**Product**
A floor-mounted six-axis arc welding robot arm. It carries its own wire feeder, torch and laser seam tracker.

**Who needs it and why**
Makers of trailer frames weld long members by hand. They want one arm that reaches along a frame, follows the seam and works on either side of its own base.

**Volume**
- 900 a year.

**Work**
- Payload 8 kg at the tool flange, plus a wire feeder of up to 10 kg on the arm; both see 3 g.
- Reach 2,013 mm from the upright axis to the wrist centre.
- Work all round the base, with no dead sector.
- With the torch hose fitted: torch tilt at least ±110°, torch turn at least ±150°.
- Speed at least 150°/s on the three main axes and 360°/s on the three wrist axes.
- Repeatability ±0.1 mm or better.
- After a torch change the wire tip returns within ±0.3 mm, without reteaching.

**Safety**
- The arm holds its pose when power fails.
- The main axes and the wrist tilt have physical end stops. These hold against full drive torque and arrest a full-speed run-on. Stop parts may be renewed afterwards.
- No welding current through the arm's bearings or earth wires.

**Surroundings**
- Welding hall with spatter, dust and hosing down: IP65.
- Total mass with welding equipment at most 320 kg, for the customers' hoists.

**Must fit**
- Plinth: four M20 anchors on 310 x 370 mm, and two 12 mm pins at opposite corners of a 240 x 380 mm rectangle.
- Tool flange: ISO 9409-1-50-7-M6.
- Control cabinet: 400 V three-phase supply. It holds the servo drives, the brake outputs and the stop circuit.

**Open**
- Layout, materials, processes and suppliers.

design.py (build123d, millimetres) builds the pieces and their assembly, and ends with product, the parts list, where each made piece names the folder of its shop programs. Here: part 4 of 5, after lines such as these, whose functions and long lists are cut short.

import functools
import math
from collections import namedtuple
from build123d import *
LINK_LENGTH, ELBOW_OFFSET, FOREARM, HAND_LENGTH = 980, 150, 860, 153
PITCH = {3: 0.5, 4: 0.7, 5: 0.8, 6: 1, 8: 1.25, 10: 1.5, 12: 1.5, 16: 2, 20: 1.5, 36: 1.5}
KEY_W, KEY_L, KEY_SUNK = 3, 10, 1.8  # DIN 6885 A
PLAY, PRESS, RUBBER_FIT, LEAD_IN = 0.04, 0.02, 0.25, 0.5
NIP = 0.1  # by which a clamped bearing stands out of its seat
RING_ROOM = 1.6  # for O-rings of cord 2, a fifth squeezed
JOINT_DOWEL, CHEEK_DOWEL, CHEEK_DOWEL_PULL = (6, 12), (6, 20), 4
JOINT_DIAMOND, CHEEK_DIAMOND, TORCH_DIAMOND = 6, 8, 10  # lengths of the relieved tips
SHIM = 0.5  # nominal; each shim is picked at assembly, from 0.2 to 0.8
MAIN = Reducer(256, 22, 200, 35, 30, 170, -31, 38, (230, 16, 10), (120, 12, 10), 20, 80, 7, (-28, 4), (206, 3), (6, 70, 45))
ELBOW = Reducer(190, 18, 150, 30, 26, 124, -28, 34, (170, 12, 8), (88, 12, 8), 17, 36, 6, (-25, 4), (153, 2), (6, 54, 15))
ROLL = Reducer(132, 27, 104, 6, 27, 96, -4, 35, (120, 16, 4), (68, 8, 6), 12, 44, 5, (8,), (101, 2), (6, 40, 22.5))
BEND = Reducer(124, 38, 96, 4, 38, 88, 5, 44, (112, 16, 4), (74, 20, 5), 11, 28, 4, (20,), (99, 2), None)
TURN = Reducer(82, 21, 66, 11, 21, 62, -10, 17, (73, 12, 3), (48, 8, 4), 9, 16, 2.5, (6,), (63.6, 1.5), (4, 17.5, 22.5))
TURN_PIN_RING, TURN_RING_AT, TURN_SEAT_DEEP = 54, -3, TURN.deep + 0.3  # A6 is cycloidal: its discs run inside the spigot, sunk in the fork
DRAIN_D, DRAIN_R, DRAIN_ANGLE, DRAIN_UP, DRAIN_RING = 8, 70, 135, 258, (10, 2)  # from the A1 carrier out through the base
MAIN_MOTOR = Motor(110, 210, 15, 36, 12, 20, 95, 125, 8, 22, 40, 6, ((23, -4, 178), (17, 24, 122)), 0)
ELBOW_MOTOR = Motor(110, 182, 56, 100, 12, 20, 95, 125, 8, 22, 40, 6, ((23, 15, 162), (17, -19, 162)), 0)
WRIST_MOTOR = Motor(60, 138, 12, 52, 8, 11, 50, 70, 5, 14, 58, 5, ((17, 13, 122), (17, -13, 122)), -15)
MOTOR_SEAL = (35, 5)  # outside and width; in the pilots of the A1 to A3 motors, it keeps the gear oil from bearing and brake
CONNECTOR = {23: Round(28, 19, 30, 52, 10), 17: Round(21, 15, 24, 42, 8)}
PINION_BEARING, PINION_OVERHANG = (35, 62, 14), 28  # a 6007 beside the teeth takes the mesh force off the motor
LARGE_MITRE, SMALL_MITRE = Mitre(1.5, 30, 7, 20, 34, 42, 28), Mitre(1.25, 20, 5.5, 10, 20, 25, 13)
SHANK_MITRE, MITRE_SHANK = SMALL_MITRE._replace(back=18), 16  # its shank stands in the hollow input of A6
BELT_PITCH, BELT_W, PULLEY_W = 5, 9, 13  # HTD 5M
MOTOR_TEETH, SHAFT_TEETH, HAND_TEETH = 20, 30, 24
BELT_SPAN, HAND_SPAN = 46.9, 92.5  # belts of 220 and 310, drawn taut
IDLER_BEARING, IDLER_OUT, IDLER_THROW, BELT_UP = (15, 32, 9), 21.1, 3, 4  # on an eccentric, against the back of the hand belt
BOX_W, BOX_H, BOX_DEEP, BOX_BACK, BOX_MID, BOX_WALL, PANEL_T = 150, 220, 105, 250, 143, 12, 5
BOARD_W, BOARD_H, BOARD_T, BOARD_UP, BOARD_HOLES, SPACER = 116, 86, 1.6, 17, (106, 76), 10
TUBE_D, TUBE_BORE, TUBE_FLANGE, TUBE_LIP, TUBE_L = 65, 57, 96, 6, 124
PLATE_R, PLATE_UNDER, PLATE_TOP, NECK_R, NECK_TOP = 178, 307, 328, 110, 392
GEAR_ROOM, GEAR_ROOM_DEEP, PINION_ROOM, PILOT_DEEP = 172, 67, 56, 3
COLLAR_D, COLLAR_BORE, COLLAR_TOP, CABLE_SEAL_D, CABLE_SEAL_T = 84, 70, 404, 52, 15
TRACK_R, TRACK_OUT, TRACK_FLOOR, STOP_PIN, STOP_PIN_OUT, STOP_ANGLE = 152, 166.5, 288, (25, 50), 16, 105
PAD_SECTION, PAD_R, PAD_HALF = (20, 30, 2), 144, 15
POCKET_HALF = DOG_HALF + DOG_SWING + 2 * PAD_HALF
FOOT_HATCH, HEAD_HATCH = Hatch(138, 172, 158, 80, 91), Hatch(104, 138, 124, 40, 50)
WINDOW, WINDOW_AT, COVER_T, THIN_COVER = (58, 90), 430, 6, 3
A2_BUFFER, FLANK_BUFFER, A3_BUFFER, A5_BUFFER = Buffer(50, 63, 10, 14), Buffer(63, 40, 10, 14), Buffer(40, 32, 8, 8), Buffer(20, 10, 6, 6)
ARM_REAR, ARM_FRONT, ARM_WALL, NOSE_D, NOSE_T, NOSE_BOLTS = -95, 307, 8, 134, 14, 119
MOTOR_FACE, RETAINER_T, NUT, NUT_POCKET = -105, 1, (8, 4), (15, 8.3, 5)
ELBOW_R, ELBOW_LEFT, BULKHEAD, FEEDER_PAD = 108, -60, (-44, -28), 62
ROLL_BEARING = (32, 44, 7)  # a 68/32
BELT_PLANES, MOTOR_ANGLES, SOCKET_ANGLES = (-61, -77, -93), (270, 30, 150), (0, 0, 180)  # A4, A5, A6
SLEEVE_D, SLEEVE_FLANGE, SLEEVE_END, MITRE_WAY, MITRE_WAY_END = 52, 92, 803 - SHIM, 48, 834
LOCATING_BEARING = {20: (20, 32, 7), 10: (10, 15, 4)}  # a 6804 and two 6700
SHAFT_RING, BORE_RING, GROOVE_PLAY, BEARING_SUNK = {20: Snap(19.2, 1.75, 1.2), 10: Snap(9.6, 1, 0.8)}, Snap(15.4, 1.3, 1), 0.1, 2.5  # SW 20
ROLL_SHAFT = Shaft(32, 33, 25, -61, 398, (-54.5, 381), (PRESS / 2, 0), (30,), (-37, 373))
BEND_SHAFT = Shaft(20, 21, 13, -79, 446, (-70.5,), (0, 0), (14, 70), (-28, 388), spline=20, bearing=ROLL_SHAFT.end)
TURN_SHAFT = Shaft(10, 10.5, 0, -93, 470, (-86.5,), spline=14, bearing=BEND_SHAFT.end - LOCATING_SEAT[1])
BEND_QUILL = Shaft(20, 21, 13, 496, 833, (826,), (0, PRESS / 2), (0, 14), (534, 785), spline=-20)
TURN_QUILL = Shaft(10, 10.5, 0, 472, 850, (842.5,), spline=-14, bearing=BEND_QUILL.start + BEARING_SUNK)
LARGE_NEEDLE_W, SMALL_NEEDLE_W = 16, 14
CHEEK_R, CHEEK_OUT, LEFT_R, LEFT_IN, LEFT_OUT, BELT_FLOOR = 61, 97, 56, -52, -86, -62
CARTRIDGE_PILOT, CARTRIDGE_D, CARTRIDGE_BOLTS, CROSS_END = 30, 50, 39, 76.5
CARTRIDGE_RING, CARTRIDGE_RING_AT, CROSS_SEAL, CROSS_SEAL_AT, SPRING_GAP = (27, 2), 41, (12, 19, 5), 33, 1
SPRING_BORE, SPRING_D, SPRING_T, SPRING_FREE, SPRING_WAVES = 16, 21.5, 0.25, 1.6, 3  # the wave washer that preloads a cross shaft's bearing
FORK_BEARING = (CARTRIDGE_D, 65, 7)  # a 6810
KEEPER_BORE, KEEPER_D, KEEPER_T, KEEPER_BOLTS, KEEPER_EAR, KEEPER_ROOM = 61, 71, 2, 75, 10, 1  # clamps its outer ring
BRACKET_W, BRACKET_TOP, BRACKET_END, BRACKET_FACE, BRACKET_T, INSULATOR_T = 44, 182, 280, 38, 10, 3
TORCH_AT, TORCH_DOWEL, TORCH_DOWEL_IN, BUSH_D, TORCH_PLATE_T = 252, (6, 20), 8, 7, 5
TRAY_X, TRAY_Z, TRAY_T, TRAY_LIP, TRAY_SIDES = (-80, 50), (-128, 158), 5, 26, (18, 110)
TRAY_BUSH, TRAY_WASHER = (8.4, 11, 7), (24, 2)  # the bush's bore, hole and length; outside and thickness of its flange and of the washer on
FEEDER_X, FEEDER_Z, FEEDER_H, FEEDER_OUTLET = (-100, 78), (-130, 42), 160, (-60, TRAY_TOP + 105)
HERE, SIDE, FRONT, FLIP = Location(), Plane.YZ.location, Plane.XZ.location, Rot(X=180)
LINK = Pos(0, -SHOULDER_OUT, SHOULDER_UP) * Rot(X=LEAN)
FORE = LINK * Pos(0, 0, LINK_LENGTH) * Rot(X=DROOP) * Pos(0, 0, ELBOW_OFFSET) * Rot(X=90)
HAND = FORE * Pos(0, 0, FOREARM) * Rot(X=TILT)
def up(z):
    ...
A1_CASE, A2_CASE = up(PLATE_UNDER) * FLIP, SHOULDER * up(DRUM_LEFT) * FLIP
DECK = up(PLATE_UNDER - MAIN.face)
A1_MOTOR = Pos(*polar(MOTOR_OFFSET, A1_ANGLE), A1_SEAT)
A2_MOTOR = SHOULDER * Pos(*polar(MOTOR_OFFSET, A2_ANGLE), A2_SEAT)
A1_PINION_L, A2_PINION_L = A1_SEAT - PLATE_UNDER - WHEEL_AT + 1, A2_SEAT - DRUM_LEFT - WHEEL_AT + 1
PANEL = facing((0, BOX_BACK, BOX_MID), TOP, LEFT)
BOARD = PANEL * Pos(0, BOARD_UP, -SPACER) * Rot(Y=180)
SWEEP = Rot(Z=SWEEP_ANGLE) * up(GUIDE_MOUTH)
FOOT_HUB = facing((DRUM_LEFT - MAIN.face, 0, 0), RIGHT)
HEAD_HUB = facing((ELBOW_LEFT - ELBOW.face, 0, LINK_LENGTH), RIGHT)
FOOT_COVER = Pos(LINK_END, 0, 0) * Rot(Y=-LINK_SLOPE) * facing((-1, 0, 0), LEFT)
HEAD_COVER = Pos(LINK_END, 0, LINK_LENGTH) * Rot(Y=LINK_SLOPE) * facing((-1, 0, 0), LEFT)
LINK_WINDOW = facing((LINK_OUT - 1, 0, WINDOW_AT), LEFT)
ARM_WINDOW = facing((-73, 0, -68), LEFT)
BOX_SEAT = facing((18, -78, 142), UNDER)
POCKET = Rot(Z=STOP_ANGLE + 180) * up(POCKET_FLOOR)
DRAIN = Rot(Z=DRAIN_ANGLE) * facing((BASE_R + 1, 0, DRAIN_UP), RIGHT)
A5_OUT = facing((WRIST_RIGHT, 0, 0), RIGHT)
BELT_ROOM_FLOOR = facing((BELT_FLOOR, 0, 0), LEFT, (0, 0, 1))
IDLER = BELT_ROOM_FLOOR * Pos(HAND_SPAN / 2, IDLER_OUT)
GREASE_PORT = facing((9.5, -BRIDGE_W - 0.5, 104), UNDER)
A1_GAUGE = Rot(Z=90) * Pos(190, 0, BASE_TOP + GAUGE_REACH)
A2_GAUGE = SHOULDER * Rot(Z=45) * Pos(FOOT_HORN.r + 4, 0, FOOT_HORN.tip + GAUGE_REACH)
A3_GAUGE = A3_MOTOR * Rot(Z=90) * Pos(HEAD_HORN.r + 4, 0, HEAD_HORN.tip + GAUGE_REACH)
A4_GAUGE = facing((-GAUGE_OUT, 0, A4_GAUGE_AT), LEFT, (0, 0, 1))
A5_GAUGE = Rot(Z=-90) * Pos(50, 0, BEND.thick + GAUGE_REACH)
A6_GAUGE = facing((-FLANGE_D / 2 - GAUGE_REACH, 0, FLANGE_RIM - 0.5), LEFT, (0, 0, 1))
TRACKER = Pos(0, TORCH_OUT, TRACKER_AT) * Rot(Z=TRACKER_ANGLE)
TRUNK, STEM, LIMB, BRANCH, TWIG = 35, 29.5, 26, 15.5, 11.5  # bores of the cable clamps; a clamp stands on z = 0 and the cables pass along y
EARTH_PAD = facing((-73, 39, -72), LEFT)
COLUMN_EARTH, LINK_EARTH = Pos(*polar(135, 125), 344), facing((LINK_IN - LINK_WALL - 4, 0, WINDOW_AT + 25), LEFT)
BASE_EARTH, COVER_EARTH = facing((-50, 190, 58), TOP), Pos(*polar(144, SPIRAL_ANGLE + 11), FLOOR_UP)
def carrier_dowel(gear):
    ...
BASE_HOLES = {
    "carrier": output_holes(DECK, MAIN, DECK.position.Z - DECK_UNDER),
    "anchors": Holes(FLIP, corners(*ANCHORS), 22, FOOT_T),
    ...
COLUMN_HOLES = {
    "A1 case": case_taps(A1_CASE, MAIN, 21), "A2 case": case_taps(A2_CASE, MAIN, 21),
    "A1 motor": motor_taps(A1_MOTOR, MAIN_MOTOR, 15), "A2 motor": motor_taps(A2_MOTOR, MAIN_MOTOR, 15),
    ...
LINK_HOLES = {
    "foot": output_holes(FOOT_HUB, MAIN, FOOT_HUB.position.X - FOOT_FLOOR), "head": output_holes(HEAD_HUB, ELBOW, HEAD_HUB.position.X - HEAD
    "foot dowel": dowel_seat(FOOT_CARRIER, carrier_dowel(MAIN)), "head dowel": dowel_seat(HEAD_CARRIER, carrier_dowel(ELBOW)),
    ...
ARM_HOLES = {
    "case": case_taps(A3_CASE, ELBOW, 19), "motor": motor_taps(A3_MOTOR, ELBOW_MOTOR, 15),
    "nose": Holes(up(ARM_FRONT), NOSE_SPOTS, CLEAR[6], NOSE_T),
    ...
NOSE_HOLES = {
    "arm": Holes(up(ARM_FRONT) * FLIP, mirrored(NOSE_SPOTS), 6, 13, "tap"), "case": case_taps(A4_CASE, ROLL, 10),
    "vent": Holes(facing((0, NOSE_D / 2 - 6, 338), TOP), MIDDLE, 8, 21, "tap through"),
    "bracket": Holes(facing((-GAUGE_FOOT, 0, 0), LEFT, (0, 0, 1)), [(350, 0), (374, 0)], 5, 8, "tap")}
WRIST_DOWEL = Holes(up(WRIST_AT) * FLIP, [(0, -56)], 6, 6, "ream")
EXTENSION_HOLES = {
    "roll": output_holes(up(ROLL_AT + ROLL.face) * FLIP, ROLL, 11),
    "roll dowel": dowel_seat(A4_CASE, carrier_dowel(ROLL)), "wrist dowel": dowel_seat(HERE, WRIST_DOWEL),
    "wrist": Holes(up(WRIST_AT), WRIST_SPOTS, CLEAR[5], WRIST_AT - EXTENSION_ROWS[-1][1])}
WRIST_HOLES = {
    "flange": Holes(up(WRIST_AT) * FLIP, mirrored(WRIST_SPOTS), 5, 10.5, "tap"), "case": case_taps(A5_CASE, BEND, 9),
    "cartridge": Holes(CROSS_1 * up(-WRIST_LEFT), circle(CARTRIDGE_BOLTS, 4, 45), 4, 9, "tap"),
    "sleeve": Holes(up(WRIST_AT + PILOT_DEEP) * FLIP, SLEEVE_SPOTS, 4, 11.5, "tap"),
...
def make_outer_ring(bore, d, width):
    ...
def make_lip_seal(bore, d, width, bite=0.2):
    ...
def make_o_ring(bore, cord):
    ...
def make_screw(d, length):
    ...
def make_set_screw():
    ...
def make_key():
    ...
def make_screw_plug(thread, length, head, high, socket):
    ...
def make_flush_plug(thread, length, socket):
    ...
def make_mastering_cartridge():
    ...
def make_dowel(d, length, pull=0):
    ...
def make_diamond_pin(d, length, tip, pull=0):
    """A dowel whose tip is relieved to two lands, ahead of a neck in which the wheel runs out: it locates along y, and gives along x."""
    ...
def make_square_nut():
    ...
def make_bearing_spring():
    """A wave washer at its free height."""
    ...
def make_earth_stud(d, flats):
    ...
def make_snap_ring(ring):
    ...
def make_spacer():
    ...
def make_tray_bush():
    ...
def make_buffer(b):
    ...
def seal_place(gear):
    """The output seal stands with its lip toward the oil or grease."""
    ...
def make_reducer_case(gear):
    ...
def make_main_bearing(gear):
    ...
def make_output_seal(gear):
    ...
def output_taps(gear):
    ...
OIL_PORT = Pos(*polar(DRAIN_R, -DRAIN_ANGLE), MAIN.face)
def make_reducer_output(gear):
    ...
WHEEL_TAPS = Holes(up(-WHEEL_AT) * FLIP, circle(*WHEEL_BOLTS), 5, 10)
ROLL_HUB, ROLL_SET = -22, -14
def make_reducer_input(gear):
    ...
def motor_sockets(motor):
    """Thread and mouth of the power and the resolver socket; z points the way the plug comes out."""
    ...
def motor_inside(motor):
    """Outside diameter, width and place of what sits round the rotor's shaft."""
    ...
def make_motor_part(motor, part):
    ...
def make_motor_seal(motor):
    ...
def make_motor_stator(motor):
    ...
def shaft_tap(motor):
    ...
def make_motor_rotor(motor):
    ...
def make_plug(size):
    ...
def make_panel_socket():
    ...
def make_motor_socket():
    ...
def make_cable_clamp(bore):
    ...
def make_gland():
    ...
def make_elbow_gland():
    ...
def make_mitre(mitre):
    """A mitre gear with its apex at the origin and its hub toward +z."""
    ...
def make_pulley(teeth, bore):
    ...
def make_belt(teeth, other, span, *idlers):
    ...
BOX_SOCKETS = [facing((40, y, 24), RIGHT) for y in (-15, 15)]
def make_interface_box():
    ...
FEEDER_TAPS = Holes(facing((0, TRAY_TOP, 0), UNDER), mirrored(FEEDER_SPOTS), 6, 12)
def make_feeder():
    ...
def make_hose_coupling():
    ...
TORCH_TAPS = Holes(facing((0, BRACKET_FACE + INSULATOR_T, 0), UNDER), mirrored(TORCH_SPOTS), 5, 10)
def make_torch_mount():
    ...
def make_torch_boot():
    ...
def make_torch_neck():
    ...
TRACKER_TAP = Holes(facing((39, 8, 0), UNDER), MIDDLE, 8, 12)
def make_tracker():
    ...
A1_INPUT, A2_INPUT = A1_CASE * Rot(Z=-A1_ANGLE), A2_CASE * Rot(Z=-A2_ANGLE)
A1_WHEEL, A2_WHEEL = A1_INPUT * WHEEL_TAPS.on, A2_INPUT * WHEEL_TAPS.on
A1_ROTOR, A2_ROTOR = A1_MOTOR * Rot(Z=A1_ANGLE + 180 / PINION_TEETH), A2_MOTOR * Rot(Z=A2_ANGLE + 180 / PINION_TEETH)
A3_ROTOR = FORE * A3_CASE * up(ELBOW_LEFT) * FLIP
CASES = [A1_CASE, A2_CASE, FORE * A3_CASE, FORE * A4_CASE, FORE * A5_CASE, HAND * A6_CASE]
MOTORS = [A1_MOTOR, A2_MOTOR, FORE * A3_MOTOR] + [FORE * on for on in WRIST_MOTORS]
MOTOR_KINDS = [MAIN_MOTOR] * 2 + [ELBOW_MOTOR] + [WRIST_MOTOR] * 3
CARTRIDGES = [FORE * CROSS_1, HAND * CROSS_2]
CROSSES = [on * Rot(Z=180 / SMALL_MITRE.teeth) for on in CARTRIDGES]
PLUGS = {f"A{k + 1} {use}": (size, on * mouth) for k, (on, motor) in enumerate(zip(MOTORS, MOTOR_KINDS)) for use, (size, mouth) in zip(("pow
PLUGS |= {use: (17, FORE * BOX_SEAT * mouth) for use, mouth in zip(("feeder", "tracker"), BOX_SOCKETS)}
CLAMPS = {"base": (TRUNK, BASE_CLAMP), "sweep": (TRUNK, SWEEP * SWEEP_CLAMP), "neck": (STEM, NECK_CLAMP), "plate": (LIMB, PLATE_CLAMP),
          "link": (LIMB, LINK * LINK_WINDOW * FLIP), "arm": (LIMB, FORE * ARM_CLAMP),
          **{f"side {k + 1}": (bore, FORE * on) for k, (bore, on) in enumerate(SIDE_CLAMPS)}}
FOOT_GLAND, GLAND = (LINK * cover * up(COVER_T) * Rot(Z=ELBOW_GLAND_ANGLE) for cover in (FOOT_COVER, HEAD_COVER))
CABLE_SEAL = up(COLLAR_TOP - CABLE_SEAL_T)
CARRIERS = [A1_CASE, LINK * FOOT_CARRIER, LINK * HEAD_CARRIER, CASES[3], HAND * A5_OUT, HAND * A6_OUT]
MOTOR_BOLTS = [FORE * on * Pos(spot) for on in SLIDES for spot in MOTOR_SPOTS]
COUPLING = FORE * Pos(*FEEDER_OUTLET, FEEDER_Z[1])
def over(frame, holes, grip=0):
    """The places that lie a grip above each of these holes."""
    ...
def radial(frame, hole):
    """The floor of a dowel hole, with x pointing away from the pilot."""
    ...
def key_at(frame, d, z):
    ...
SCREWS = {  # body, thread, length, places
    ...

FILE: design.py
    "extension": ("wrist", 6, 20, over(CASES[3], output_taps(ROLL), EXTENSION_HOLES["roll"].depth)),
    "wrist": ("wrist", 5, 25, over(FORE, WRIST_HOLES["flange"], EXTENSION_HOLES["wrist"].depth)),
    "A5 case": ("wrist", 4, 45, over(FORE, WRIST_HOLES["case"], BEND.thick)),
    "sleeve": ("wrist", 4, 16, over(FORE, SLEEVE_HOLES)),
    "cartridge 1": ("wrist", 4, 16, over(CARTRIDGES[0], CARTRIDGE_HOLES, -CARTRIDGE_HOLES.sink)),
    "cartridge 2": ("hand", 4, 16, over(CARTRIDGES[1], CARTRIDGE_HOLES, -CARTRIDGE_HOLES.sink)),
    **{f"pulley {k + 1}": (f"cross shaft {k + 1}", 4, 8, over(on, CROSS_HOLE, 1.5)) for k, on in enumerate(CROSSES)},
    "cheek": ("hand", 5, 18, over(HAND, FORK_HOLES["cheek"])),
    "idler": ("hand", 5, 25, over(HAND * IDLER, ECCENTRIC_HOLE)),
    "keeper": ("hand", 4, 10, over(HAND, FORK_HOLES["keeper"], NIP + KEEPER_T)),
    "belt cover": ("hand", 4, 10, over(HAND, FORK_HOLES["cover"], THIN_COVER)),
    "A6 case": ("hand", 3, 28, over(HAND, FORK_HOLES["case"], TURN.thick)),
    "flange": ("flange", 4, 16, over(HAND, FLANGE_HOLES["output"], -FLANGE_HOLES["output"].sink)),
    "adapter": ("flange", 6, 16, over(HAND, ADAPTER_HOLES["flange"])),
    "bracket": ("flange", 6, 20, over(HAND, BRACKET_HOLES["adapter"], -BRACKET_HOLES["adapter"].sink)),
    "torch": ("flange", 5, 30, over(HAND, TORCH_TAPS, BRACKET_T + 2 * INSULATOR_T + TORCH_PLATE_T)),
    "pinch": ("flange", 5, 20, over(HAND * TRACKER, TRACKER_ARM_HOLES["ear"])),
    "tracker": ("flange", 8, 25, over(HAND * TRACKER, TRACKER_ARM_HOLES["tracker"]))}


def screws(d, length):
    return [on * make_screw(d, length) for _, *size, places in SCREWS.values() if size == [d, length] for on in places]


if __name__ == "__main__":
    main_case, main_output, main_input, main_bearing, main_seal = (make(MAIN) for make in (make_reducer_case, make_reducer_output, make_reducer_input, make_main_bearing, make_output_seal))
    main_stator, main_rotor, wrist_stator, wrist_rotor = (make(motor) for motor in (MAIN_MOTOR, WRIST_MOTOR) for make in (make_motor_stator, make_motor_rotor))
    wheel, large_mitre, small_mitre, cartridge, cross_shaft = make_main_wheel(), make_mitre(LARGE_MITRE), make_mitre(SMALL_MITRE), make_cartridge(), make_cross_shaft()
    motor_pulley, hand_pulley, motor_belt = make_pulley(MOTOR_TEETH, WRIST_MOTOR.shaft), make_pulley(HAND_TEETH, SMALL_MITRE.bore), make_belt(SHAFT_TEETH, MOTOR_TEETH, BELT_SPAN)
    key, set_screw, oil_plug, gauge, nut = make_key(), make_set_screw(), make_screw_plug(12, 10, 17, 4, 6), make_mastering_cartridge(), make_square_nut()
    power_plug, signal_plug = make_plug(23), make_plug(17)
    shafts = (ROLL_SHAFT, BEND_SHAFT, TURN_SHAFT)
    large_mitres = [FORE * up(FOREARM) * FLIP, FORE * up(FOREARM) * SIDE]
    small_mitres, shank_mitre = [FORE * up(FOREARM) * FLIP, *CROSSES], HAND * up(HAND_SPAN)
    small_mitre_backs = [on * up(SMALL_MITRE.back) for on in small_mitres] + [shank_mitre * up(SHANK_MITRE.back)]
    motor_pulleys = [on * up(MOTOR_FACE - z - PULLEY_W) for on, z in zip(MOTORS[3:], BELT_PLANES)]
    keys = ([key_at(FORE, shaft.d, z) for shaft in shafts for z in shaft.keys] + [key_at(on, SMALL_MITRE.bore, z) for on in CROSSES for z in CROSS_KEYS]
            + [key_at(FORE, quill.d, z) for quill in (BEND_QUILL, TURN_QUILL) for z in quill.keys]
            + [key_at(large_mitres[1], LARGE_MITRE.bore, LARGE_MITRE.back - 8), key_at(shank_mitre, SHANK_MITRE.bore, SHANK_MITRE.back + MITRE_SHANK / 2)])
    set_screws = ([FORE * set_screw_seat(shaft.d, z + PULLEY_W / 2) for shaft, z in zip(shafts, BELT_PLANES)] + [on * set_screw_seat(WRIST_MOTOR.shaft, PULLEY_W / 2) for on in motor_pulleys]
                  + [on * set_screw_seat(mitre.bore, mitre.back - 6) for mitre, places in ((LARGE_MITRE, large_mitres), (SMALL_MITRE, small_mitres)) for on in places]
                  + [CASES[3] * set_screw_seat(ROLL_SHAFT.d, ROLL_SET)])
    oil_plugs = over(HERE, COLUMN_HOLES["oil"]) + over(HERE, COLUMN_HOLES["A1 oil"]) + over(FORE, WRIST_HOLES["oil"]) + over(FORE, ARM_HOLES["oil"])
    flush_plug, tooling_plugs = make_flush_plug(8, 7, 4), [on * up(-0.5) for side in ("inner", "outer") for on in over(LINK, LINK_HOLES[f"{side} plugs"])]
    gauges = [A1_GAUGE, A2_GAUGE, FORE * A3_GAUGE, FORE * A4_GAUGE, HAND * A5_OUT * A5_GAUGE, HAND * A6_GAUGE]
    earth_studs = [on * FLIP for on in over(PANEL, PANEL_HOLES["earth"], -PANEL_T)] + [FORE * EARTH_PAD, COLUMN_EARTH, LINK * LINK_EARTH, BASE_EARTH, COVER_EARTH]
    buffers = [frame * holes[f"buffer {k}"].on for frame, holes in ((HERE, COLUMN_HOLES), (FORE, ARM_HOLES), (HAND, FORK_HOLES)) for k in (1, 2)]
    dowels = [radial(frame, carrier_dowel(kind)) for frame, kind in zip(CARRIERS, (MAIN, MAIN, ELBOW, ROLL))] + [radial(FORE, WRIST_DOWEL)]
    cheek_pins, torch_pins = over(HAND, FORK_HOLES["dowels"], -22.5), over(HAND, BRACKET_HOLES["dowels"], -TORCH_DOWEL_IN)
    pinion_bearings = [on * up(PINION_OVERHANG - length) for on, length in ((A1_MOTOR, A1_PINION_L), (A2_MOTOR, A2_PINION_L))]
    motor_seals = [on * up(MOTOR_SEAL[1] - PILOT_DEEP) * FLIP for on in MOTORS[:3]]  # lips toward the oil
    tray_bushes = over(FORE, ARM_HOLES["tray"], INSULATOR_T + TRAY_T)
    cross_bearings = [on * up(z) for on in CARTRIDGES for z in (SMALL_MITRE.back, -BELT_FLOOR - 6)]

    def needle_bearings(shaft, bore, width):
        return [FORE * up(floor - width * (floor > mouth)) * make_ring(bore + PLAY, shaft.bore + 1 + PRESS, width) for mouth, floor in cup_seats(shaft)]

    def snap_rings(ring, faces):
        return [FORE * up(min(z, z + side * ring.thick)) * make_snap_ring(ring) for z, side in faces]

    def in_motors(kind, part, *seats):
        piece = make_motor_part(kind, part)
        return [on * up(motor_inside(kind)[seat][2]) * piece for on, motor in zip(MOTORS, MOTOR_KINDS) if motor is kind for seat in (part, *seats)]

    assembly = Compound(children=[
        HERE * make_base(),  # Base-1
        BASE_HOLES["floor"].on * make_base_cover(),  # Base cover-1
        DECK * up(-TUBE_LIP) * make_cable_tube(),  # Cable tube-1
        PANEL * make_connector_plate(),  # Connector plate-1
        BOARD * make_resolver_board(),  # Resolver board-1

        *[on * FLIP * make_spacer() for on in over(PANEL, PANEL_HOLES["board"], -PANEL_T)],  # Spacer
        PANEL * PANEL_HOLES["motor socket"].on * make_motor_socket(),  # Motor socket-1
        *[on * make_panel_socket() for on in over(PANEL, PANEL_HOLES["sockets"])],  # Panel socket
        *[on * make_earth_stud(5, 8) for on in earth_studs],  # Earth stud
        *[on * make_earth_stud(8, 13) for on in over(PANEL, PANEL_HOLES["bond"])],  # Earth bolt
        DRAIN * up(-0.5) * make_flush_plug(12, 8, 6),  # Drain plug-1
        POCKET * make_stop_dog(),  # Stop dog-1
        *[POCKET * Rot(Z=side * (POCKET_HALF - PAD_HALF)) * Pos(PAD_R, 0, PAD_SECTION[1] / 2) * make_stop_pad() for side in (1, -1)],  # Stop pad
        *[on * make_dowel(*STOP_PIN) for on in over(HERE, COLUMN_HOLES["stop pin"], -COLUMN_HOLES["stop pin"].depth)],  # Stop pin
        up(PLATE_TOP) * make_stop_cover(),  # Stop cover-1
        CABLE_SEAL * make_ring(TRUNK, CABLE_SEAL_D, CABLE_SEAL_T),  # Cable seal-1
        HERE * make_column(),  # Column-1
        HERE * make_guide_tube(),  # Guide tube-1
        SWEEP * make_sweep_arm(),  # Sweep arm-1
        *[on * main_case for on in CASES[:2]],  # Main reducer case
        *[on * main_output for on in CARRIERS[:2]],  # Main reducer carrier
        *[on * main_input for on in (A1_INPUT, A2_INPUT)],  # Main reducer input
        *[on * up(z) * main_bearing for on in CASES[:2] for z in MAIN.races],  # Main reducer bearing
        *[on * seal_place(MAIN) * main_seal for on in CASES[:2]],  # Main reducer seal
        *[on * wheel for on in (A1_WHEEL, A2_WHEEL)],  # Main wheel
        A1_ROTOR * FLIP * make_a1_pinion(),  # A1 pinion-1
        A2_ROTOR * FLIP * make_a2_pinion(),  # A2 pinion-1
        *[on * make_inner_ring(*PINION_BEARING) for on in pinion_bearings],  # Pinion bearing inner
        *[on * make_outer_ring(*PINION_BEARING) for on in pinion_bearings],  # Pinion bearing outer
        *[on * main_stator for on in MOTORS[:2]],  # Main motor stator
        *[on * main_rotor for on in (A1_ROTOR, A2_ROTOR)],  # Main motor rotor
        *in_motors(MAIN_MOTOR, "front", "rear"),  # Main motor bearing
        *in_motors(MAIN_MOTOR, "brake"),  # Main motor brake
        *in_motors(MAIN_MOTOR, "resolver"),  # Main motor resolver
        *[on * make_motor_seal(MAIN_MOTOR) for on in motor_seals[:2]],  # Main motor seal
        A1_CASE * up(-GEAR_ROOM_DEEP - 8) * make_lip_seal(TUBE_D, 80 + RUBBER_FIT, 8),  # Tube seal-1
        LINK * make_link_arm(),  # Link arm-1
        LINK * FOOT_HUB * up(-12) * make_ring(0, FOOT_HATCH.cap + RUBBER_FIT, 10),  # Foot sealing cap-1
        LINK * HEAD_HUB * up(-9) * make_ring(0, HEAD_HATCH.cap + RUBBER_FIT, 7),  # Head sealing cap-1
        *[on * flush_plug for on in tooling_plugs],  # Tooling plug
        LINK * FOOT_COVER * make_foot_cover(),  # Foot cover-1
        LINK * HEAD_COVER * make_head_cover(),  # Head cover-1
        LINK * LINK_WINDOW * make_link_cover(),  # Link cover-1
        GLAND * make_gland(),  # Gland-1
        FOOT_GLAND * make_elbow_gland(),  # Elbow gland-1
        buffers[0] * make_buffer(A2_BUFFER),  # Horn buffer-1
        buffers[1] * make_buffer(FLANK_BUFFER),  # Flank buffer-1
        *[on * make_buffer(A3_BUFFER) for on in buffers[2:4]],  # Buffer
        FORE * make_arm_housing(),  # Arm housing-1
        CASES[2] * make_reducer_case(ELBOW),  # A3 reducer case-1
        CARRIERS[2] * make_reducer_output(ELBOW),  # A3 reducer carrier-1
        CASES[2] * make_reducer_input(ELBOW),  # A3 reducer input-1
        *[CASES[2] * up(z) * make_main_bearing(ELBOW) for z in ELBOW.races],  # A3 reducer bearing
        CASES[2] * seal_place(ELBOW) * make_output_seal(ELBOW),  # A3 reducer seal-1
        MOTORS[2] * make_motor_stator(ELBOW_MOTOR),  # A3 motor stator-1
        A3_ROTOR * make_motor_rotor(ELBOW_MOTOR),  # A3 motor rotor-1
        *in_motors(ELBOW_MOTOR, "front", "rear"),  # A3 motor bearing
        *in_motors(ELBOW_MOTOR, "brake"),  # A3 motor brake
        *in_motors(ELBOW_MOTOR, "resolver"),  # A3 motor resolver
        motor_seals[2] * make_motor_seal(ELBOW_MOTOR),  # A3 motor seal-1
        FORE * ARM_WINDOW * make_arm_cover(),  # Arm cover-1
        FORE * make_motor_plate(),  # Motor plate-1
        FORE * up(ARM_REAR - RETAINER_T) * make_nut_retainer(),  # Nut retainer-1
        *[on * up(MOTOR_FACE - ARM_REAR + RETAINER_T + NUT_POCKET[2] - NUT[1]) * nut for on in MOTOR_BOLTS],  # Square nut
        *[on * wrist_stator for on in MOTORS[3:]],  # Wrist motor stator
        *[on * wrist_rotor for on in MOTORS[3:]],  # Wrist motor rotor
        *in_motors(WRIST_MOTOR, "front", "rear"),  # Wrist motor bearing
        *in_motors(WRIST_MOTOR, "brake"),  # Wrist motor brake
        *in_motors(WRIST_MOTOR, "resolver"),  # Wrist motor resolver
        *[on * motor_pulley for on in motor_pulleys],  # Motor pulley
        *[FORE * up(z + 2) * Rot(Z=angle) * motor_belt for z, angle in zip(BELT_PLANES, MOTOR_ANGLES)],  # Motor belt
        FORE * up(BELT_PLANES[0]) * make_pulley(SHAFT_TEETH, ROLL_SHAFT.d),  # A4 pulley-1
        FORE * up(BELT_PLANES[1]) * make_pulley(SHAFT_TEETH, BEND_SHAFT.d),  # A5 pulley-1
        FORE * up(BELT_PLANES[2]) * make_pulley(SHAFT_TEETH, TURN_SHAFT.d),  # A6 pulley-1
        FORE * make_a4_shaft(),  # A4 shaft-1
        FORE * make_a5_shaft(),  # A5 shaft-1
        FORE * make_a6_shaft(),  # A6 shaft-1
        FORE * up(BULKHEAD[0]) * make_inner_ring(*ROLL_BEARING),  # A4 bearing inner-1
        FORE * up(BULKHEAD[0]) * make_outer_ring(*ROLL_BEARING),  # A4 bearing outer-1
        *needle_bearings(ROLL_SHAFT, BEND_SHAFT.d, LARGE_NEEDLE_W),  # Large needle bearing
        *[cup for shaft in (BEND_SHAFT, BEND_QUILL) for cup in needle_bearings(shaft, TURN_SHAFT.d, SMALL_NEEDLE_W)],  # Small needle bearing
        FORE * up(BEND_SHAFT.bearing) * make_inner_ring(*LOCATING_BEARING[BEND_SHAFT.d]),  # Large locating bearing inner-1
        FORE * up(BEND_SHAFT.bearing) * make_outer_ring(*LOCATING_BEARING[BEND_SHAFT.d]),  # Large locating bearing outer-1
        *[FORE * up(shaft.bearing) * make_inner_ring(*LOCATING_BEARING[shaft.d]) for shaft in (TURN_SHAFT, TURN_QUILL)],  # Small locating bearing inner
        *[FORE * up(shaft.bearing) * make_outer_ring(*LOCATING_BEARING[shaft.d]) for shaft in (TURN_SHAFT, TURN_QUILL)],  # Small locating bearing outer
        *snap_rings(SHAFT_RING[BEND_SHAFT.d], snap_faces(BEND_SHAFT)),  # Large snap ring
        *snap_rings(SHAFT_RING[TURN_SHAFT.d], snap_faces(TURN_SHAFT) + snap_faces(TURN_QUILL)),  # Small snap ring
        *snap_rings(BORE_RING, [bore_snap_face(BEND_SHAFT), bore_snap_face(BEND_QUILL)]),  # Bore snap ring
        FORE * make_a5_quill(),  # A5 quill-1
        FORE * make_a6_quill(),  # A6 quill-1
        FORE * make_a5_coupling(),  # A5 coupling-1
        FORE * make_a6_coupling(),  # A6 coupling-1
        FORE * make_a4_housing(),  # A4 housing-1
        FORE * NOSE_HOLES["vent"].on * make_screw_plug(8, 8, 11, 4, 4),  # Vent plug-1
        FORE * make_gauge_bracket(),  # Gauge bracket-1
        CASES[3] * make_reducer_case(ROLL),  # A4 reducer case-1
        CASES[3] * make_reducer_output(ROLL),  # A4 reducer carrier-1
        CASES[3] * make_reducer_input(ROLL),  # A4 reducer input-1
        CASES[3] * up(*ROLL.races) * make_main_bearing(ROLL),  # A4 reducer bearing-1
        CASES[3] * seal_place(ROLL) * make_output_seal(ROLL),  # A4 reducer seal-1
        FORE * make_extension(),  # Extension-1
        FORE * make_wrist_body(),  # Wrist body-1
        FORE * make_bearing_sleeve(),  # Bearing sleeve-1
        FORE * up(SLEEVE_END - 9) * make_lip_seal(20, 42 + RUBBER_FIT, 7),  # Shaft seal-1
        FORE * up(SLEEVE_END + SHIM) * make_inner_ring(20, 52, 15),  # A5 bearing inner-1
        FORE * up(SLEEVE_END + SHIM) * make_outer_ring(20, 52, 15),  # A5 bearing outer-1
        *[on * large_mitre for on in large_mitres],  # Large mitre gear
        *[on * small_mitre for on in small_mitres],  # Small mitre gear
        shank_mitre * make_mitre(SHANK_MITRE),  # Shank mitre gear-1
        FORE * up(SLEEVE_END) * make_ring(42, SLEEVE_D - 0.1, SHIM),  # Bearing shim-1
        *[on * up(LARGE_MITRE.back - SHIM) * make_ring(LARGE_MITRE.bore + 0.1, LARGE_MITRE.collar, SHIM) for on in large_mitres],  # Large mitre shim
        *[on * up(-SHIM) * make_ring(SMALL_MITRE.bore + 0.1, SMALL_MITRE.collar, SHIM) for on in small_mitre_backs],  # Small mitre shim
        CASES[4] * make_reducer_case(BEND),  # A5 reducer case-1
        CARRIERS[4] * make_reducer_output(BEND),  # A5 reducer carrier-1
        CASES[4] * make_reducer_input(BEND),  # A5 reducer input-1
        CASES[4] * up(*BEND.races) * make_main_bearing(BEND),  # A5 reducer bearing-1
        CASES[4] * seal_place(BEND) * make_output_seal(BEND),  # A5 reducer seal-1
        HAND * make_fork(),  # Fork-1
        *[on * make_buffer(A5_BUFFER) for on in buffers[4:]],  # Wrist buffer
        cheek_pins[0] * make_dowel(*CHEEK_DOWEL, CHEEK_DOWEL_PULL),  # Cheek dowel-1
        cheek_pins[1] * make_diamond_pin(*CHEEK_DOWEL, CHEEK_DIAMOND, CHEEK_DOWEL_PULL),  # Cheek diamond pin-1
        *[on * up(JOINT_DOWEL[1]) * FLIP * make_diamond_pin(*JOINT_DOWEL, JOINT_DIAMOND) for on in dowels],  # Joint dowel
        *[on * make_dowel(4, 8) for on in over(CARRIERS[5], carrier_dowel(TURN), -4)],  # A6 dowel
        *[on * cartridge for on in CARTRIDGES],  # Cartridge
        *[on * cross_shaft for on in CROSSES],  # Cross shaft
        *[on * make_inner_ring(10, 22, 6) for on in cross_bearings],  # Cross bearing inner
        *[on * make_outer_ring(10, 22, 6) for on in cross_bearings],  # Cross bearing outer
        *[on * up(-BELT_FLOOR - 6 - (SPRING_GAP + SPRING_FREE) / 2) * make_bearing_spring() for on in CARTRIDGES],  # Bearing spring
        *[on * up(CROSS_SEAL_AT + CROSS_SEAL[2]) * FLIP * make_lip_seal(CROSS_SEAL[0], CROSS_SEAL[1] + RUBBER_FIT, CROSS_SEAL[2]) for on in CARTRIDGES],  # Cross seal
        *[on * up(CARTRIDGE_RING_AT) * make_o_ring(*CARTRIDGE_RING) for on in CARTRIDGES],  # Cartridge O-ring
        CARTRIDGES[0] * up(-BELT_FLOOR - FORK_BEARING[2]) * make_inner_ring(*FORK_BEARING),  # Fork bearing inner-1
        CARTRIDGES[0] * up(-BELT_FLOOR - FORK_BEARING[2]) * make_outer_ring(*FORK_BEARING),  # Fork bearing outer-1
        HAND * BELT_ROOM_FLOOR * make_bearing_keeper(),  # Bearing keeper-1
        *[on * up(2 - BELT_FLOOR) * hand_pulley for on in CROSSES],  # Hand pulley
        *[on * up(CROSS_END + 0.5) * make_ring(4.3, 16, 1) for on in CROSSES],  # Pulley washer
        HAND * BELT_ROOM_FLOOR * up(BELT_UP) * make_belt(HAND_TEETH, HAND_TEETH, HAND_SPAN, (HAND_SPAN / 2, IDLER_OUT, IDLER_BEARING[1])),  # Hand belt-1
        HAND * IDLER * make_eccentric(),  # Eccentric-1
        HAND * IDLER * up(BELT_UP) * make_inner_ring(*IDLER_BEARING),  # Idler bearing inner-1
        HAND * IDLER * up(BELT_UP) * make_outer_ring(*IDLER_BEARING),  # Idler bearing outer-1
        HAND * GREASE_PORT * up(-0.5) * flush_plug,  # Grease plug-1
        HAND * SIDE * up(LEFT_OUT - THIN_COVER) * make_belt_cover(),  # Belt cover-1
        CASES[5] * make_reducer_case(TURN),  # A6 reducer case-1
        CARRIERS[5] * make_reducer_output(TURN),  # A6 reducer carrier-1
        CASES[5] * make_reducer_input(TURN),  # A6 reducer input-1
        CASES[5] * up(*TURN.races) * make_main_bearing(TURN),  # A6 reducer bearing-1
        CASES[5] * seal_place(TURN) * make_output_seal(TURN),  # A6 reducer seal-1
        HAND * make_tool_flange(),  # Tool flange-1
        *[on * up(0.4 * MAIN.ring[1]) * make_o_ring(*MAIN.ring) for on in CASES[:2]],  # Main O-ring
        CASES[2] * up(0.4 * ELBOW.ring[1]) * make_o_ring(*ELBOW.ring),  # A3 O-ring-1
        CASES[3] * up(-ROLL.deep / 2) * make_o_ring(*ROLL.ring),  # A4 O-ring-1
        CASES[5] * up(TURN_RING_AT) * make_o_ring(*TURN.ring),  # A6 O-ring-1
        *[on * OIL_PORT * up(-RING_ROOM / 2) * make_o_ring(*DRAIN_RING) for on in CARRIERS[:2]],  # Drain O-ring
        *[on * up(0.4 * BEND.ring[1]) * make_o_ring(*BEND.ring) for on in (*MOTORS[:3], CASES[4])],  # Small O-ring
        *[on * up(-RING_ROOM / 2) * make_o_ring(FOOT_HATCH.ring, 2) for on in (DECK, LINK * FOOT_HUB)],  # Carrier O-ring
        LINK * HEAD_HUB * up(-RING_ROOM / 2) * make_o_ring(HEAD_HATCH.ring, 2),  # Head O-ring-1
        *[on * key for on in keys],  # Key
        *[on * set_screw for on in set_screws],  # Set screw
        *[on * oil_plug for on in oil_plugs],  # Oil plug
        *[on * gauge for on in gauges],  # Mastering cartridge
        *[on * power_plug for size, on in PLUGS.values() if size == 23],  # Plug M23
        *[on * signal_plug for size, on in PLUGS.values() if size == 17],  # Plug M17
        *[on * make_cable_clamp(bore) for bore, on in CLAMPS.values() if bore == TRUNK],  # Trunk clamp
        *[on * make_cable_clamp(bore) for bore, on in CLAMPS.values() if bore == STEM],  # Stem clamp
        *[on * make_cable_clamp(bore) for bore, on in CLAMPS.values() if bore == LIMB],  # Limb clamp
        *[on * make_cable_clamp(bore) for bore, on in CLAMPS.values() if bore == BRANCH],  # Branch clamp
        *[on * make_cable_clamp(bore) for bore, on in CLAMPS.values() if bore == TWIG],  # Small clamp
        FORE * BOX_SEAT * make_interface_box(),  # Interface box-1
        FORE * ARM_HOLES["tray"].on * make_feeder_insulator(),  # Feeder insulator-1
        FORE * TRAY * make_feeder_bracket(),  # Feeder bracket-1
        *[on * make_tray_bush() for on in tray_bushes],  # Tray bush
        *[on * make_ring(TRAY_BUSH[0], *TRAY_WASHER, z=TRAY_WASHER[1]) for on in tray_bushes],  # Tray washer
        FORE * make_feeder(),  # Wire feeder-1
        COUPLING * make_hose_coupling(),  # Hose coupling-1
        HAND * make_adapter(),  # Adapter-1
        *[on * make_dowel(6, 12) for on in over(HAND, FLANGE_HOLES["dowel"], -6.8)],  # Flange dowel
        HAND * make_torch_bracket(),  # Torch bracket-1
        torch_pins[0] * make_dowel(*TORCH_DOWEL),  # Torch dowel-1
        torch_pins[1] * up(TORCH_DOWEL[1]) * FLIP * Rot(Z=90) * make_diamond_pin(*TORCH_DOWEL, TORCH_DIAMOND),  # Torch diamond pin-1
        *[HAND * BRACKET_HOLES["torch"].on * up(z) * make_insulator() for z in (0, -BRACKET_T - INSULATOR_T)],  # Insulator
        *[on * make_ring(5.2, BUSH_D - 0.2, BRACKET_T + 2 * INSULATOR_T - 1) for on in over(HAND, TORCH_TAPS)],  # Insulating bush
        HAND * BRACKET_HOLES["torch"].on * up(-BRACKET_T - INSULATOR_T - TORCH_PLATE_T) * make_torch_plate(),  # Torch plate-1
        HAND * make_torch_mount(),  # Torch mount-1
        HAND * make_torch_boot(),  # Torch boot-1
        HAND * make_torch_neck(),  # Torch neck-1
        HAND * TRACKER * make_tracker_arm(),  # Tracker arm-1
        HAND * TRACKER * make_tracker(),  # Seam tracker-1
        *screws(3, 6),  # Screw M3x6
        *screws(3, 28),  # Screw M3x28
        *screws(4, 8),  # Screw M4x8
        *screws(4, 10),  # Screw M4x10
        *screws(4, 16),  # Screw M4x16
        *screws(4, 35),  # Screw M4x35
        *screws(4, 45),  # Screw M4x45
        *screws(5, 10),  # Screw M5x10
        *screws(5, 14),  # Screw M5x14
        *screws(5, 16),  # Screw M5x16
        *screws(5, 18),  # Screw M5x18
        *screws(5, 20),  # Screw M5x20
        *screws(5, 25),  # Screw M5x25
        *screws(5, 30),  # Screw M5x30
        *screws(6, 12),  # Screw M6x12
        *screws(6, 16),  # Screw M6x16
        *screws(6, 20),  # Screw M6x20
        *screws(6, 25),  # Screw M6x25
        *screws(8, 25),  # Screw M8x25
        *screws(8, 30),  # Screw M8x30
        *screws(8, 35),  # Screw M8x35
        *screws(8, 40),  # Screw M8x40
        *screws(8, 55),  # Screw M8x55
        *screws(10, 35),  # Screw M10x35
        *screws(10, 40),  # Screw M10x40
    ])

    # ------------------------------------------------------------ pieces
    ORANGE, BLACK = "#f26f21 paint", "#17191f paint"
    IRON, CAST_ALU, ALU, SHEET_ALU = "ductile iron", "aluminium A356", "aluminium 6061-T6", "aluminium 5052-H32"

    # The input gears are case-hardened: their flanks bear 1400 MPa and see 630 at rated torque
    TOUGH_STEEL, GEAR_STEEL, SHAFT_STEEL = "alloy steel 42CrMo4", "case-hardening steel 16MnCr5", "hardened shaft steel"
    made = {"Base": (IRON, BLACK), "Column": (IRON, ORANGE), "Link arm": (IRON, ORANGE), "Arm housing": (CAST_ALU, ORANGE), "Extension": (CAST_ALU, ORANGE),
            "Wrist body": (CAST_ALU, ORANGE), "Fork": (CAST_ALU, ORANGE), "A4 housing": (ALU, ORANGE), "Motor plate": (ALU, ORANGE),
            "Cable tube": ("steel C45", "blackened steel"), **dict.fromkeys(("Connector plate", "Base cover"), ("mild steel S235", BLACK)),
            "Guide tube": ("mild steel S235", "blackened steel"), "Sweep arm": (ALU, "aluminium"),
            "Resolver board": ("FR4", "green plastic"), **dict.fromkeys(("Main wheel", "A1 pinion", "A2 pinion"), (GEAR_STEEL, "steel")),
            **{f"{name} cover": (SHEET_ALU, ORANGE) for name in ("Foot", "Head", "Link", "Arm", "Belt")},
            "A4 shaft": (SHAFT_STEEL, "steel"), **dict.fromkeys(("A5 shaft", "A6 shaft", "A5 quill", "A6 quill"), (GEAR_STEEL, "steel")),
            **dict.fromkeys(("A5 coupling", "A6 coupling"), (TOUGH_STEEL, "blackened steel")), "Eccentric": ("steel C45", "steel"),
            **dict.fromkeys(("Bearing keeper", "Torch plate"), ("mild steel S235", "zinc steel")), "Stop dog": ("steel C45", "blackened steel"), "Stop pad": ("aluminium 6063-T6", "aluminium"),
            "Stop cover": (SHEET_ALU, BLACK), "Nut retainer": (SHEET_ALU, "aluminium"), "Gauge bracket": (ALU, ORANGE),
            "Bearing sleeve": (ALU, "aluminium"), "Cartridge": ("steel C45", "steel"), "Cross shaft": (TOUGH_STEEL, "steel"), "Tool flange": (TOUGH_STEEL, "nickel"),
            "Adapter": (ALU, "aluminium"), "Torch bracket": (ALU, "aluminium"), "Tracker arm": (ALU, "aluminium"),
            **dict.fromkeys(("Insulator", "Feeder insulator"), ("phenolic laminate", "#2b2422 plastic")), "Feeder bracket": ("mild steel S235", BLACK)}
    pieces = {name: {"folder": name.lower().replace(" ", "_"), "material": material, "finish": finish} for name, (material, finish) in made.items()}

    def at(frame, *point):
        return list((frame * Pos(*point)).position if point else frame.position)

    def way(frame, *direction):
        return list((frame * Pos(*(direction or (0, 0, 1)))).position - frame.position)

    def thread(on, d, length, male=False, pitch=None):
        return {"male": male, "d": d, "pitch": pitch or PITCH[d], "from": at(on), "to": at(on, 0, 0, -length)}

    def tapped(holes):
        return [thread(on, holes.d, holes.depth) for on in over(HERE, holes)]

    def bought(name, material, finish, grams=None, threads=()):
        return {"bought": name, "material": material, "finish": finish, **({"grams": grams} if grams else {}), **({"threads": threads} if threads else {})}

    def hub_thread(bore, z, wall):
        return [thread(set_screw_seat(bore, z) * up(wall - 5), 4, wall)]

    REDUCER_PARTS, MOTOR_PARTS = ("case", "carrier", "input", "bearing", "seal"), ("stator", "rotor", "bearing", "brake", "resolver", "seal")
    for name, gear, sold_as, grams, input_threads in (
            ("Main", MAIN, "hollow cycloidal reducer 36.75:1, 1400 Nm", (7000, 7600, 1100, 700, 40), tapped(WHEEL_TAPS)),
            ("A3", ELBOW, "cycloidal reducer 121:1, 600 Nm", (3200, 4200, 420, 380, 25), ()),
            ("A4", ROLL, "hollow strain wave reducer 50:1, 76 Nm, sealed and greased for life", (1100, 1150, 320, 200, 15), hub_thread(ROLL_SHAFT.d, ROLL_SET, 6)),
            ("A5", BEND, "strain wave reducer 50:1, 55 Nm", (1300, 1250, 160, 120, 12), ()),
            ("A6", TURN, "cycloidal reducer 35:1, 35 Nm, 70 Nm peak, with output bearing and hollow input", (440, 480, 25, 35, 4), ())):
        looks = [("steel", ORANGE), ("steel", "steel"), ("steel", "steel"), ("steel", "steel"), ("rubber FKM", "black rubber")]
        for part, look, mass, threads in zip(REDUCER_PARTS, looks, grams, ((), tapped(output_taps(gear)), input_threads, (), ())):
            pieces[f"{name} reducer {part}"] = bought(sold_as, *look, mass, threads)
    for name, motor, sold_as, grams in (
            ("Main", MAIN_MOTOR, "AC servo motor 400 V 3000 W, 12 Nm, with shaft seal, resolver, PTC thermal protector and 24 V brake 15 Nm", (7400, 2300, 80, 900, 200, 7)),
            ("A3", ELBOW_MOTOR, "AC servo motor 400 V 1500 W, 6 Nm, with shaft seal, resolver, PTC thermal protector and 24 V brake 8 Nm", (5400, 1900, 80, 700, 180, 7)),
            ("Wrist", WRIST_MOTOR, "AC servo motor 400 V 600 W, 1.9 Nm, with long shaft 14 x 58 and front bearing for belt drives, resolver, PTC thermal protector and 24 V brake 2 Nm", (1350, 440, 25, 150, 45))):
        sockets = [thread(mouth, size, CONNECTOR[size].grip, True, 1) for size, mouth in motor_sockets(motor)]
        looks = [("aluminium", BLACK), ("steel", "steel"), ("steel", "steel"), ("steel", "zinc steel"), ("steel", "copper"), ("rubber FKM", "black rubber")]
        for part, look, mass, threads in zip(MOTOR_PARTS, looks, grams, (sockets, () if motor is WRIST_MOTOR else tapped(shaft_tap(motor)), (), (), (), ())):
            pieces[f"{name} motor {part}"] = bought(sold_as, *look, mass, threads)
    for name, sold_as in (("A4", "ball bearing 68/32-2RS, 32 x 44 x 7"), ("A5", "ball bearing 6304, 20 x 52 x 15"), ("Fork", "ball bearing 6810-2RS, 50 x 65 x 7"),
                          ("Cross", "ball bearing 6900-2RS, 10 x 22 x 6"), ("Pinion", "ball bearing 6007-2RS, 35 x 62 x 14"), ("Idler", "ball bearing 6002-2RS, 15 x 32 x 9"),
                          ("Large locating", "ball bearing 6804-2RS, 20 x 32 x 7"), ("Small locating", "ball bearing 6700-2RS, 10 x 15 x 4")):
        pieces |= {f"{name} bearing {ring}": bought(sold_as, "steel", "steel") for ring in ("inner", "outer")}
    for name, ring in (("Main", MAIN.ring), ("A3", ELBOW.ring), ("A4", ROLL.ring), ("Small", BEND.ring), ("Carrier", (FOOT_HATCH.ring, 2)), ("Head", (HEAD_HATCH.ring, 2)),
                       ("A6", TURN.ring), ("Cartridge", CARTRIDGE_RING), ("Drain", DRAIN_RING)):
        pieces[f"{name} O-ring"] = bought("ORING %gx%g" % ring, "rubber NBR", "black rubber")
    for axis, shaft in zip(("A4", "A5", "A6"), shafts):
        pieces[f"{axis} pulley"] = bought(f"timing pulley HTD 5M, 30 teeth, one flange, bored {shaft.d} with keyway {KEY_W}", "aluminium", "aluminium", None, hub_thread(shaft.d, PULLEY_W / 2, 21 - shaft.d / 2))
    for name, mitre in (("Large", LARGE_MITRE), ("Small", SMALL_MITRE)):
        pieces[f"{name} mitre gear"] = bought(f"hardened, ground mitre gear, module {mitre.module}, {mitre.teeth} teeth, bored {mitre.bore} with keyway {KEY_W}", "steel", "steel", None, hub_thread(mitre.bore, mitre.back - 6, (mitre.hub - mitre.bore) / 2))
    CLAMP_NAMES = {TRUNK: "Trunk clamp", STEM: "Stem clamp", LIMB: "Limb clamp", BRANCH: "Branch clamp", TWIG: "Small clamp"}
    for bore, name in CLAMP_NAMES.items():
        pieces[name] = bought(f"hinged cable clamp {bore}", "PA6", "black plastic")
    PAINTED = {(10, 40), (5, 18), (4, 35), (4, 45), (3, 28), (5, 25), (6, 25), (8, 35)}
    pieces |= {f"Screw M{d}x{length}": {"bought": f"ISO4762 M{d}x{length}", "finish": ORANGE if (d, length) in PAINTED else "zinc steel"} for _, d, length, _ in SCREWS.values()}
    pieces |= {
        "Spacer": bought("hexagon spacer M3 x 10, male and female", "brass", "nickel", None, [thread(HERE, 3, 4, True), thread(up(SPACER), 3, 7)]),
        "Earth stud": bought("earth stud M5 with captive toothed lock washer", "brass", "nickel", None, [thread(HERE, 5, PANEL_T, True)]),
        "Earth bolt": bought("earth bolt M8 with captive toothed lock washer, for the 16 mm2 bond to the cabinet", "brass", "nickel", None, [thread(HERE, 8, PANEL_T, True)]),
        "Motor socket": bought("heavy-duty modular EMC bulkhead socket, size 24 B, 830 V: 6 poles 40 A, 12 poles 16 A, a module of its own for the brakes, earth rail and screen clamps", "aluminium", "grey paint", 340),
        "Panel socket": bought("M17 panel socket, 8 poles, M20 fixing", "brass", "nickel", 30, [thread(HERE, 20, 10, True)]),
        "Plug M23": bought("M23 EMC power plug, 6 poles, 630 V 28 A", "zinc", "nickel", 110, [thread(HERE, 23, CONNECTOR[23].grip, pitch=1)]),
        "Plug M17": bought("M17 EMC plug, 9 poles, 630 V 14 A", "zinc", "nickel", 50, [thread(HERE, 17, CONNECTOR[17].grip, pitch=1)]),
        "Gland": bought("split flange cable gland for a 50 hole, with strain relief", "PA6", "black plastic"),
        "Elbow gland": bought("split flange elbow gland for a 50 hole, 90 degrees, with strain relief", "PA6", "black plastic"),
        "Cable seal": bought("split push-in cable seal for a 50 bore, with a slit way for each cable", "rubber NBR", "black rubber"),
        "Cross seal": bought("radial shaft seal 12 x 19 x 5", "rubber FKM", "black rubber"),
        "Tube seal": bought("radial shaft seal 65 x 80 x 8", "rubber FKM", "black rubber"),
        "Shaft seal": bought("radial shaft seal 20 x 42 x 7", "rubber FKM", "black rubber"),
        "Foot sealing cap": bought("sealing cap 80 x 10", "rubber NBR", "black rubber"),
        "Head sealing cap": bought("sealing cap 40 x 7", "rubber NBR", "black rubber"),
        **{name: bought(f"polyurethane stop buffer {b.d} x {b.long}, 95 Shore A, with M{b.thread} stud", "TPU", "black rubber", grams, [thread(HERE, b.thread, b.stud, True)])
           for name, b, grams in (("Horn buffer", A2_BUFFER, 190), ("Flank buffer", FLANK_BUFFER, 220), ("Buffer", A3_BUFFER, 65), ("Wrist buffer", A5_BUFFER, 8))},
        "Motor pulley": bought("timing pulley HTD 5M, 20 teeth, one flange, bore 14", "aluminium", "aluminium", None, hub_thread(WRIST_MOTOR.shaft, PULLEY_W / 2, 6)),
        "Hand pulley": bought("timing pulley HTD 5M, 24 teeth, flanged, bore 10", "aluminium", "aluminium"),
        "Motor belt": bought("timing belt HTD 220-5M-9", "rubber CR", "black rubber"),
        "Hand belt": bought("timing belt HTD 310-5M-9", "rubber CR", "black rubber"),
        "Insulating bush": bought("insulating bush 5.2 x 6.8 x 15 for M5", "PPS-GF40", "black plastic"),
        "Tray bush": bought("flanged insulating bush 8.4 x 10.8 x 7 for M8, flange 24 x 2", "PPS-GF40", "black plastic"),
        "Tray washer": bought("large washer 8.4 x 24 x 2, DIN 9021", "steel", "zinc steel"),
        "Torch dowel": bought("ground zirconia dowel %g x %g" % TORCH_DOWEL, "ceramic", "white plastic", 3.4),
        "Torch diamond pin": bought("ground zirconia diamond locating pin %g x %g" % TORCH_DOWEL, "ceramic", "white plastic", 2.7),
        "Shank mitre gear": bought(f"hardened, ground mitre gear, module {SHANK_MITRE.module}, {SHANK_MITRE.teeth} teeth, with keyed shank {SHANK_MITRE.bore} x {MITRE_SHANK}", "steel", "steel"),
        "Pulley washer": bought("washer 4.3 x 16 x 1", "steel", "zinc steel"),
        "Large needle bearing": bought("drawn cup needle bearing HK 2016-2RS", "steel", "steel"),
        "Small needle bearing": bought("drawn cup needle bearing HK 1014-2RS", "steel", "steel"),
        **{f"{name} snap ring": bought(f"snap ring (circlip) {size}", "spring steel", "blackened steel") | {"flexible": True} for name, size in (("Large", "SW 20"), ("Small", "SW 10"), ("Bore", "SB 15"))},
        **{f"{name} shim": bought(f"shim ring {size} x {SHIM}", "steel", "steel") for name, size in (("Bearing", "42 x 52"), ("Large mitre", "20 x 28"), ("Small mitre", "10 x 13"))},
        "Bearing spring": bought(f"wave spring washer {SPRING_BORE} x {SPRING_D} x {SPRING_T} for ball bearings, {SPRING_WAVES} waves, {SPRING_FREE} high", "spring steel", "blackened steel") | {"flexible": True},
        "Square nut": bought("square nut DIN 557 M5", "steel", "zinc steel", None, [thread(up(NUT[1]), 5, NUT[1])]),
        "Key": bought("parallel key DIN 6885 A 3 x 3 x 10", "steel", "steel"),
        "Set screw": {"bought": "ISO4026 M4x5"}, "Flange dowel": {"bought": "ISO2338 6x12"},
        "Joint dowel": bought("hardened diamond locating pin %g x %g" % JOINT_DOWEL, "steel", "steel"),
        "A6 dowel": {"bought": "ISO2338 4x8"}, "Stop pin": {"bought": "ISO2338 25x50"},
        "Cheek dowel": bought("pull dowel ISO 8735 6 x 20 with M4 thread", "steel", "steel"),
        "Cheek diamond pin": bought("hardened diamond locating pin %g x %g with M%g pulling thread" % (*CHEEK_DOWEL, CHEEK_DOWEL_PULL), "steel", "steel"),
        "Drain plug": bought("magnetic taper plug DIN 906 M12 x 1.5", "steel", "blackened steel", None, [thread(HERE, 12, 8, True)]),
        **{f"{use} plug": bought("flush screw plug M8 with sealing coat", "steel", finish, None, [thread(HERE, 8, 7, True)]) for use, finish in (("Grease", "zinc steel"), ("Tooling", ORANGE))},
        "Vent plug": bought("membrane vent plug M8", "steel", "blackened steel", None, [thread(HERE, 8, 8, True)]),
        "Oil plug": bought("magnetic screw plug DIN 908 M12 x 1.5 with sealing ring", "steel", ORANGE, None, [thread(HERE, 12, 10, True)]),
        "Mastering cartridge": bought("gauge cartridge M6 with sprung pin and cap", "steel", "blackened steel", None, [thread(HERE, 6, 8, True)]),
        "Interface box": bought("junction box with two M17 sockets", "aluminium", BLACK, 220, [thread(mouth, 17, CONNECTOR[17].grip, True, 1) for mouth in BOX_SOCKETS]),
        "Wire feeder": bought("four-roll robot wire feeder 42 V 100 W", "steel", "#b9b6a2 paint", 6000, tapped(FEEDER_TAPS) + [thread(Pos(*FEEDER_OUTLET, FEEDER_Z[1] + 12), 36, 12, True)]),
        "Hose coupling": bought("central torch connector with kink guard", "PA6", "#4a8fd8 plastic", 300, [thread(up(12), 36, 12)]),
        "Torch mount": bought("robot MIG torch 350 A with shock sensor", "aluminium", "aluminium", 600, tapped(TORCH_TAPS)),
        "Torch boot": bought("robot MIG torch 350 A with shock sensor", "aluminium", "dark grey plastic", 450),
        "Torch neck": bought("robot MIG torch 350 A with shock sensor", "brass", "chrome", 550),
        "Seam tracker": bought("laser seam tracker 24 V 8 W", "aluminium", "#55575e paint", 900, tapped(TRACKER_TAP))}

    # ------------------------------------------------------------ bodies and joints
    def copies(piece, *numbers):
        return [f"{piece}-{n}" for n in numbers or (1,)]

    def ones(*names):
        return [f"{name}-1" for name in names]

    def numbered(groups):
        """Names for groups of (piece, count), counted up as the assembly lists them."""
        names, used = {}, {}
        for group, (piece, count) in groups.items():
            used[piece] = used.get(piece, 0) + count
            names[group] = copies(piece, *range(used[piece] - count + 1, used[piece] + 1))
        return names

    screw = numbered({group: (f"Screw M{d}x{length}", len(places)) for group, (_, d, length, places) in SCREWS.items()})
    plug = numbered({use: (f"Plug M{size}", 1) for use, (size, _) in PLUGS.items()})
    clamp = numbered({use: (CLAMP_NAMES[bore], 1) for use, (bore, _) in CLAMPS.items()})
    nuts = copies("Square nut", *range(1, len(MOTOR_BOLTS) + 1))
    AXES = ["A1", "A2", "A3", "A4", "A5", "A6"]
    gear = numbered({(axis, part): (f"{name} reducer {part}", len(kind.races) if part == "bearing" else 1)
                     for axis, name, kind in zip(AXES, ["Main"] * 2 + AXES[2:], (MAIN, MAIN, ELBOW, ROLL, BEND, TURN)) for part in REDUCER_PARTS})
    motor = numbered({(axis, part): (f"{name} motor {part}", 2 if part == "bearing" else 1) for axis, name in zip(AXES, ["Main"] * 2 + ["A3"] + ["Wrist"] * 3)
                      for part in MOTOR_PARTS if f"{name} motor {part}" in pieces})

    def unit(table, axis, *without):
        return [name for (a, part), names in table.items() if a == axis and part not in without for name in names]

    def fixed(*axes):
        return [name for axis in axes for name in unit(gear, axis, "carrier", "input")]

    def stators(*axes):
        return [name for axis in axes for name in unit(motor, axis, "rotor") + plug[f"{axis} power"] + plug[f"{axis} resolver"]]

    bodies = {
        "base": ones("Base", "Cable tube", "Connector plate", "Resolver board", "Motor socket") + copies("Stop pad", 1, 2) + gear["A1", "carrier"] + clamp["base"],
        "dog": ones("Stop dog"),
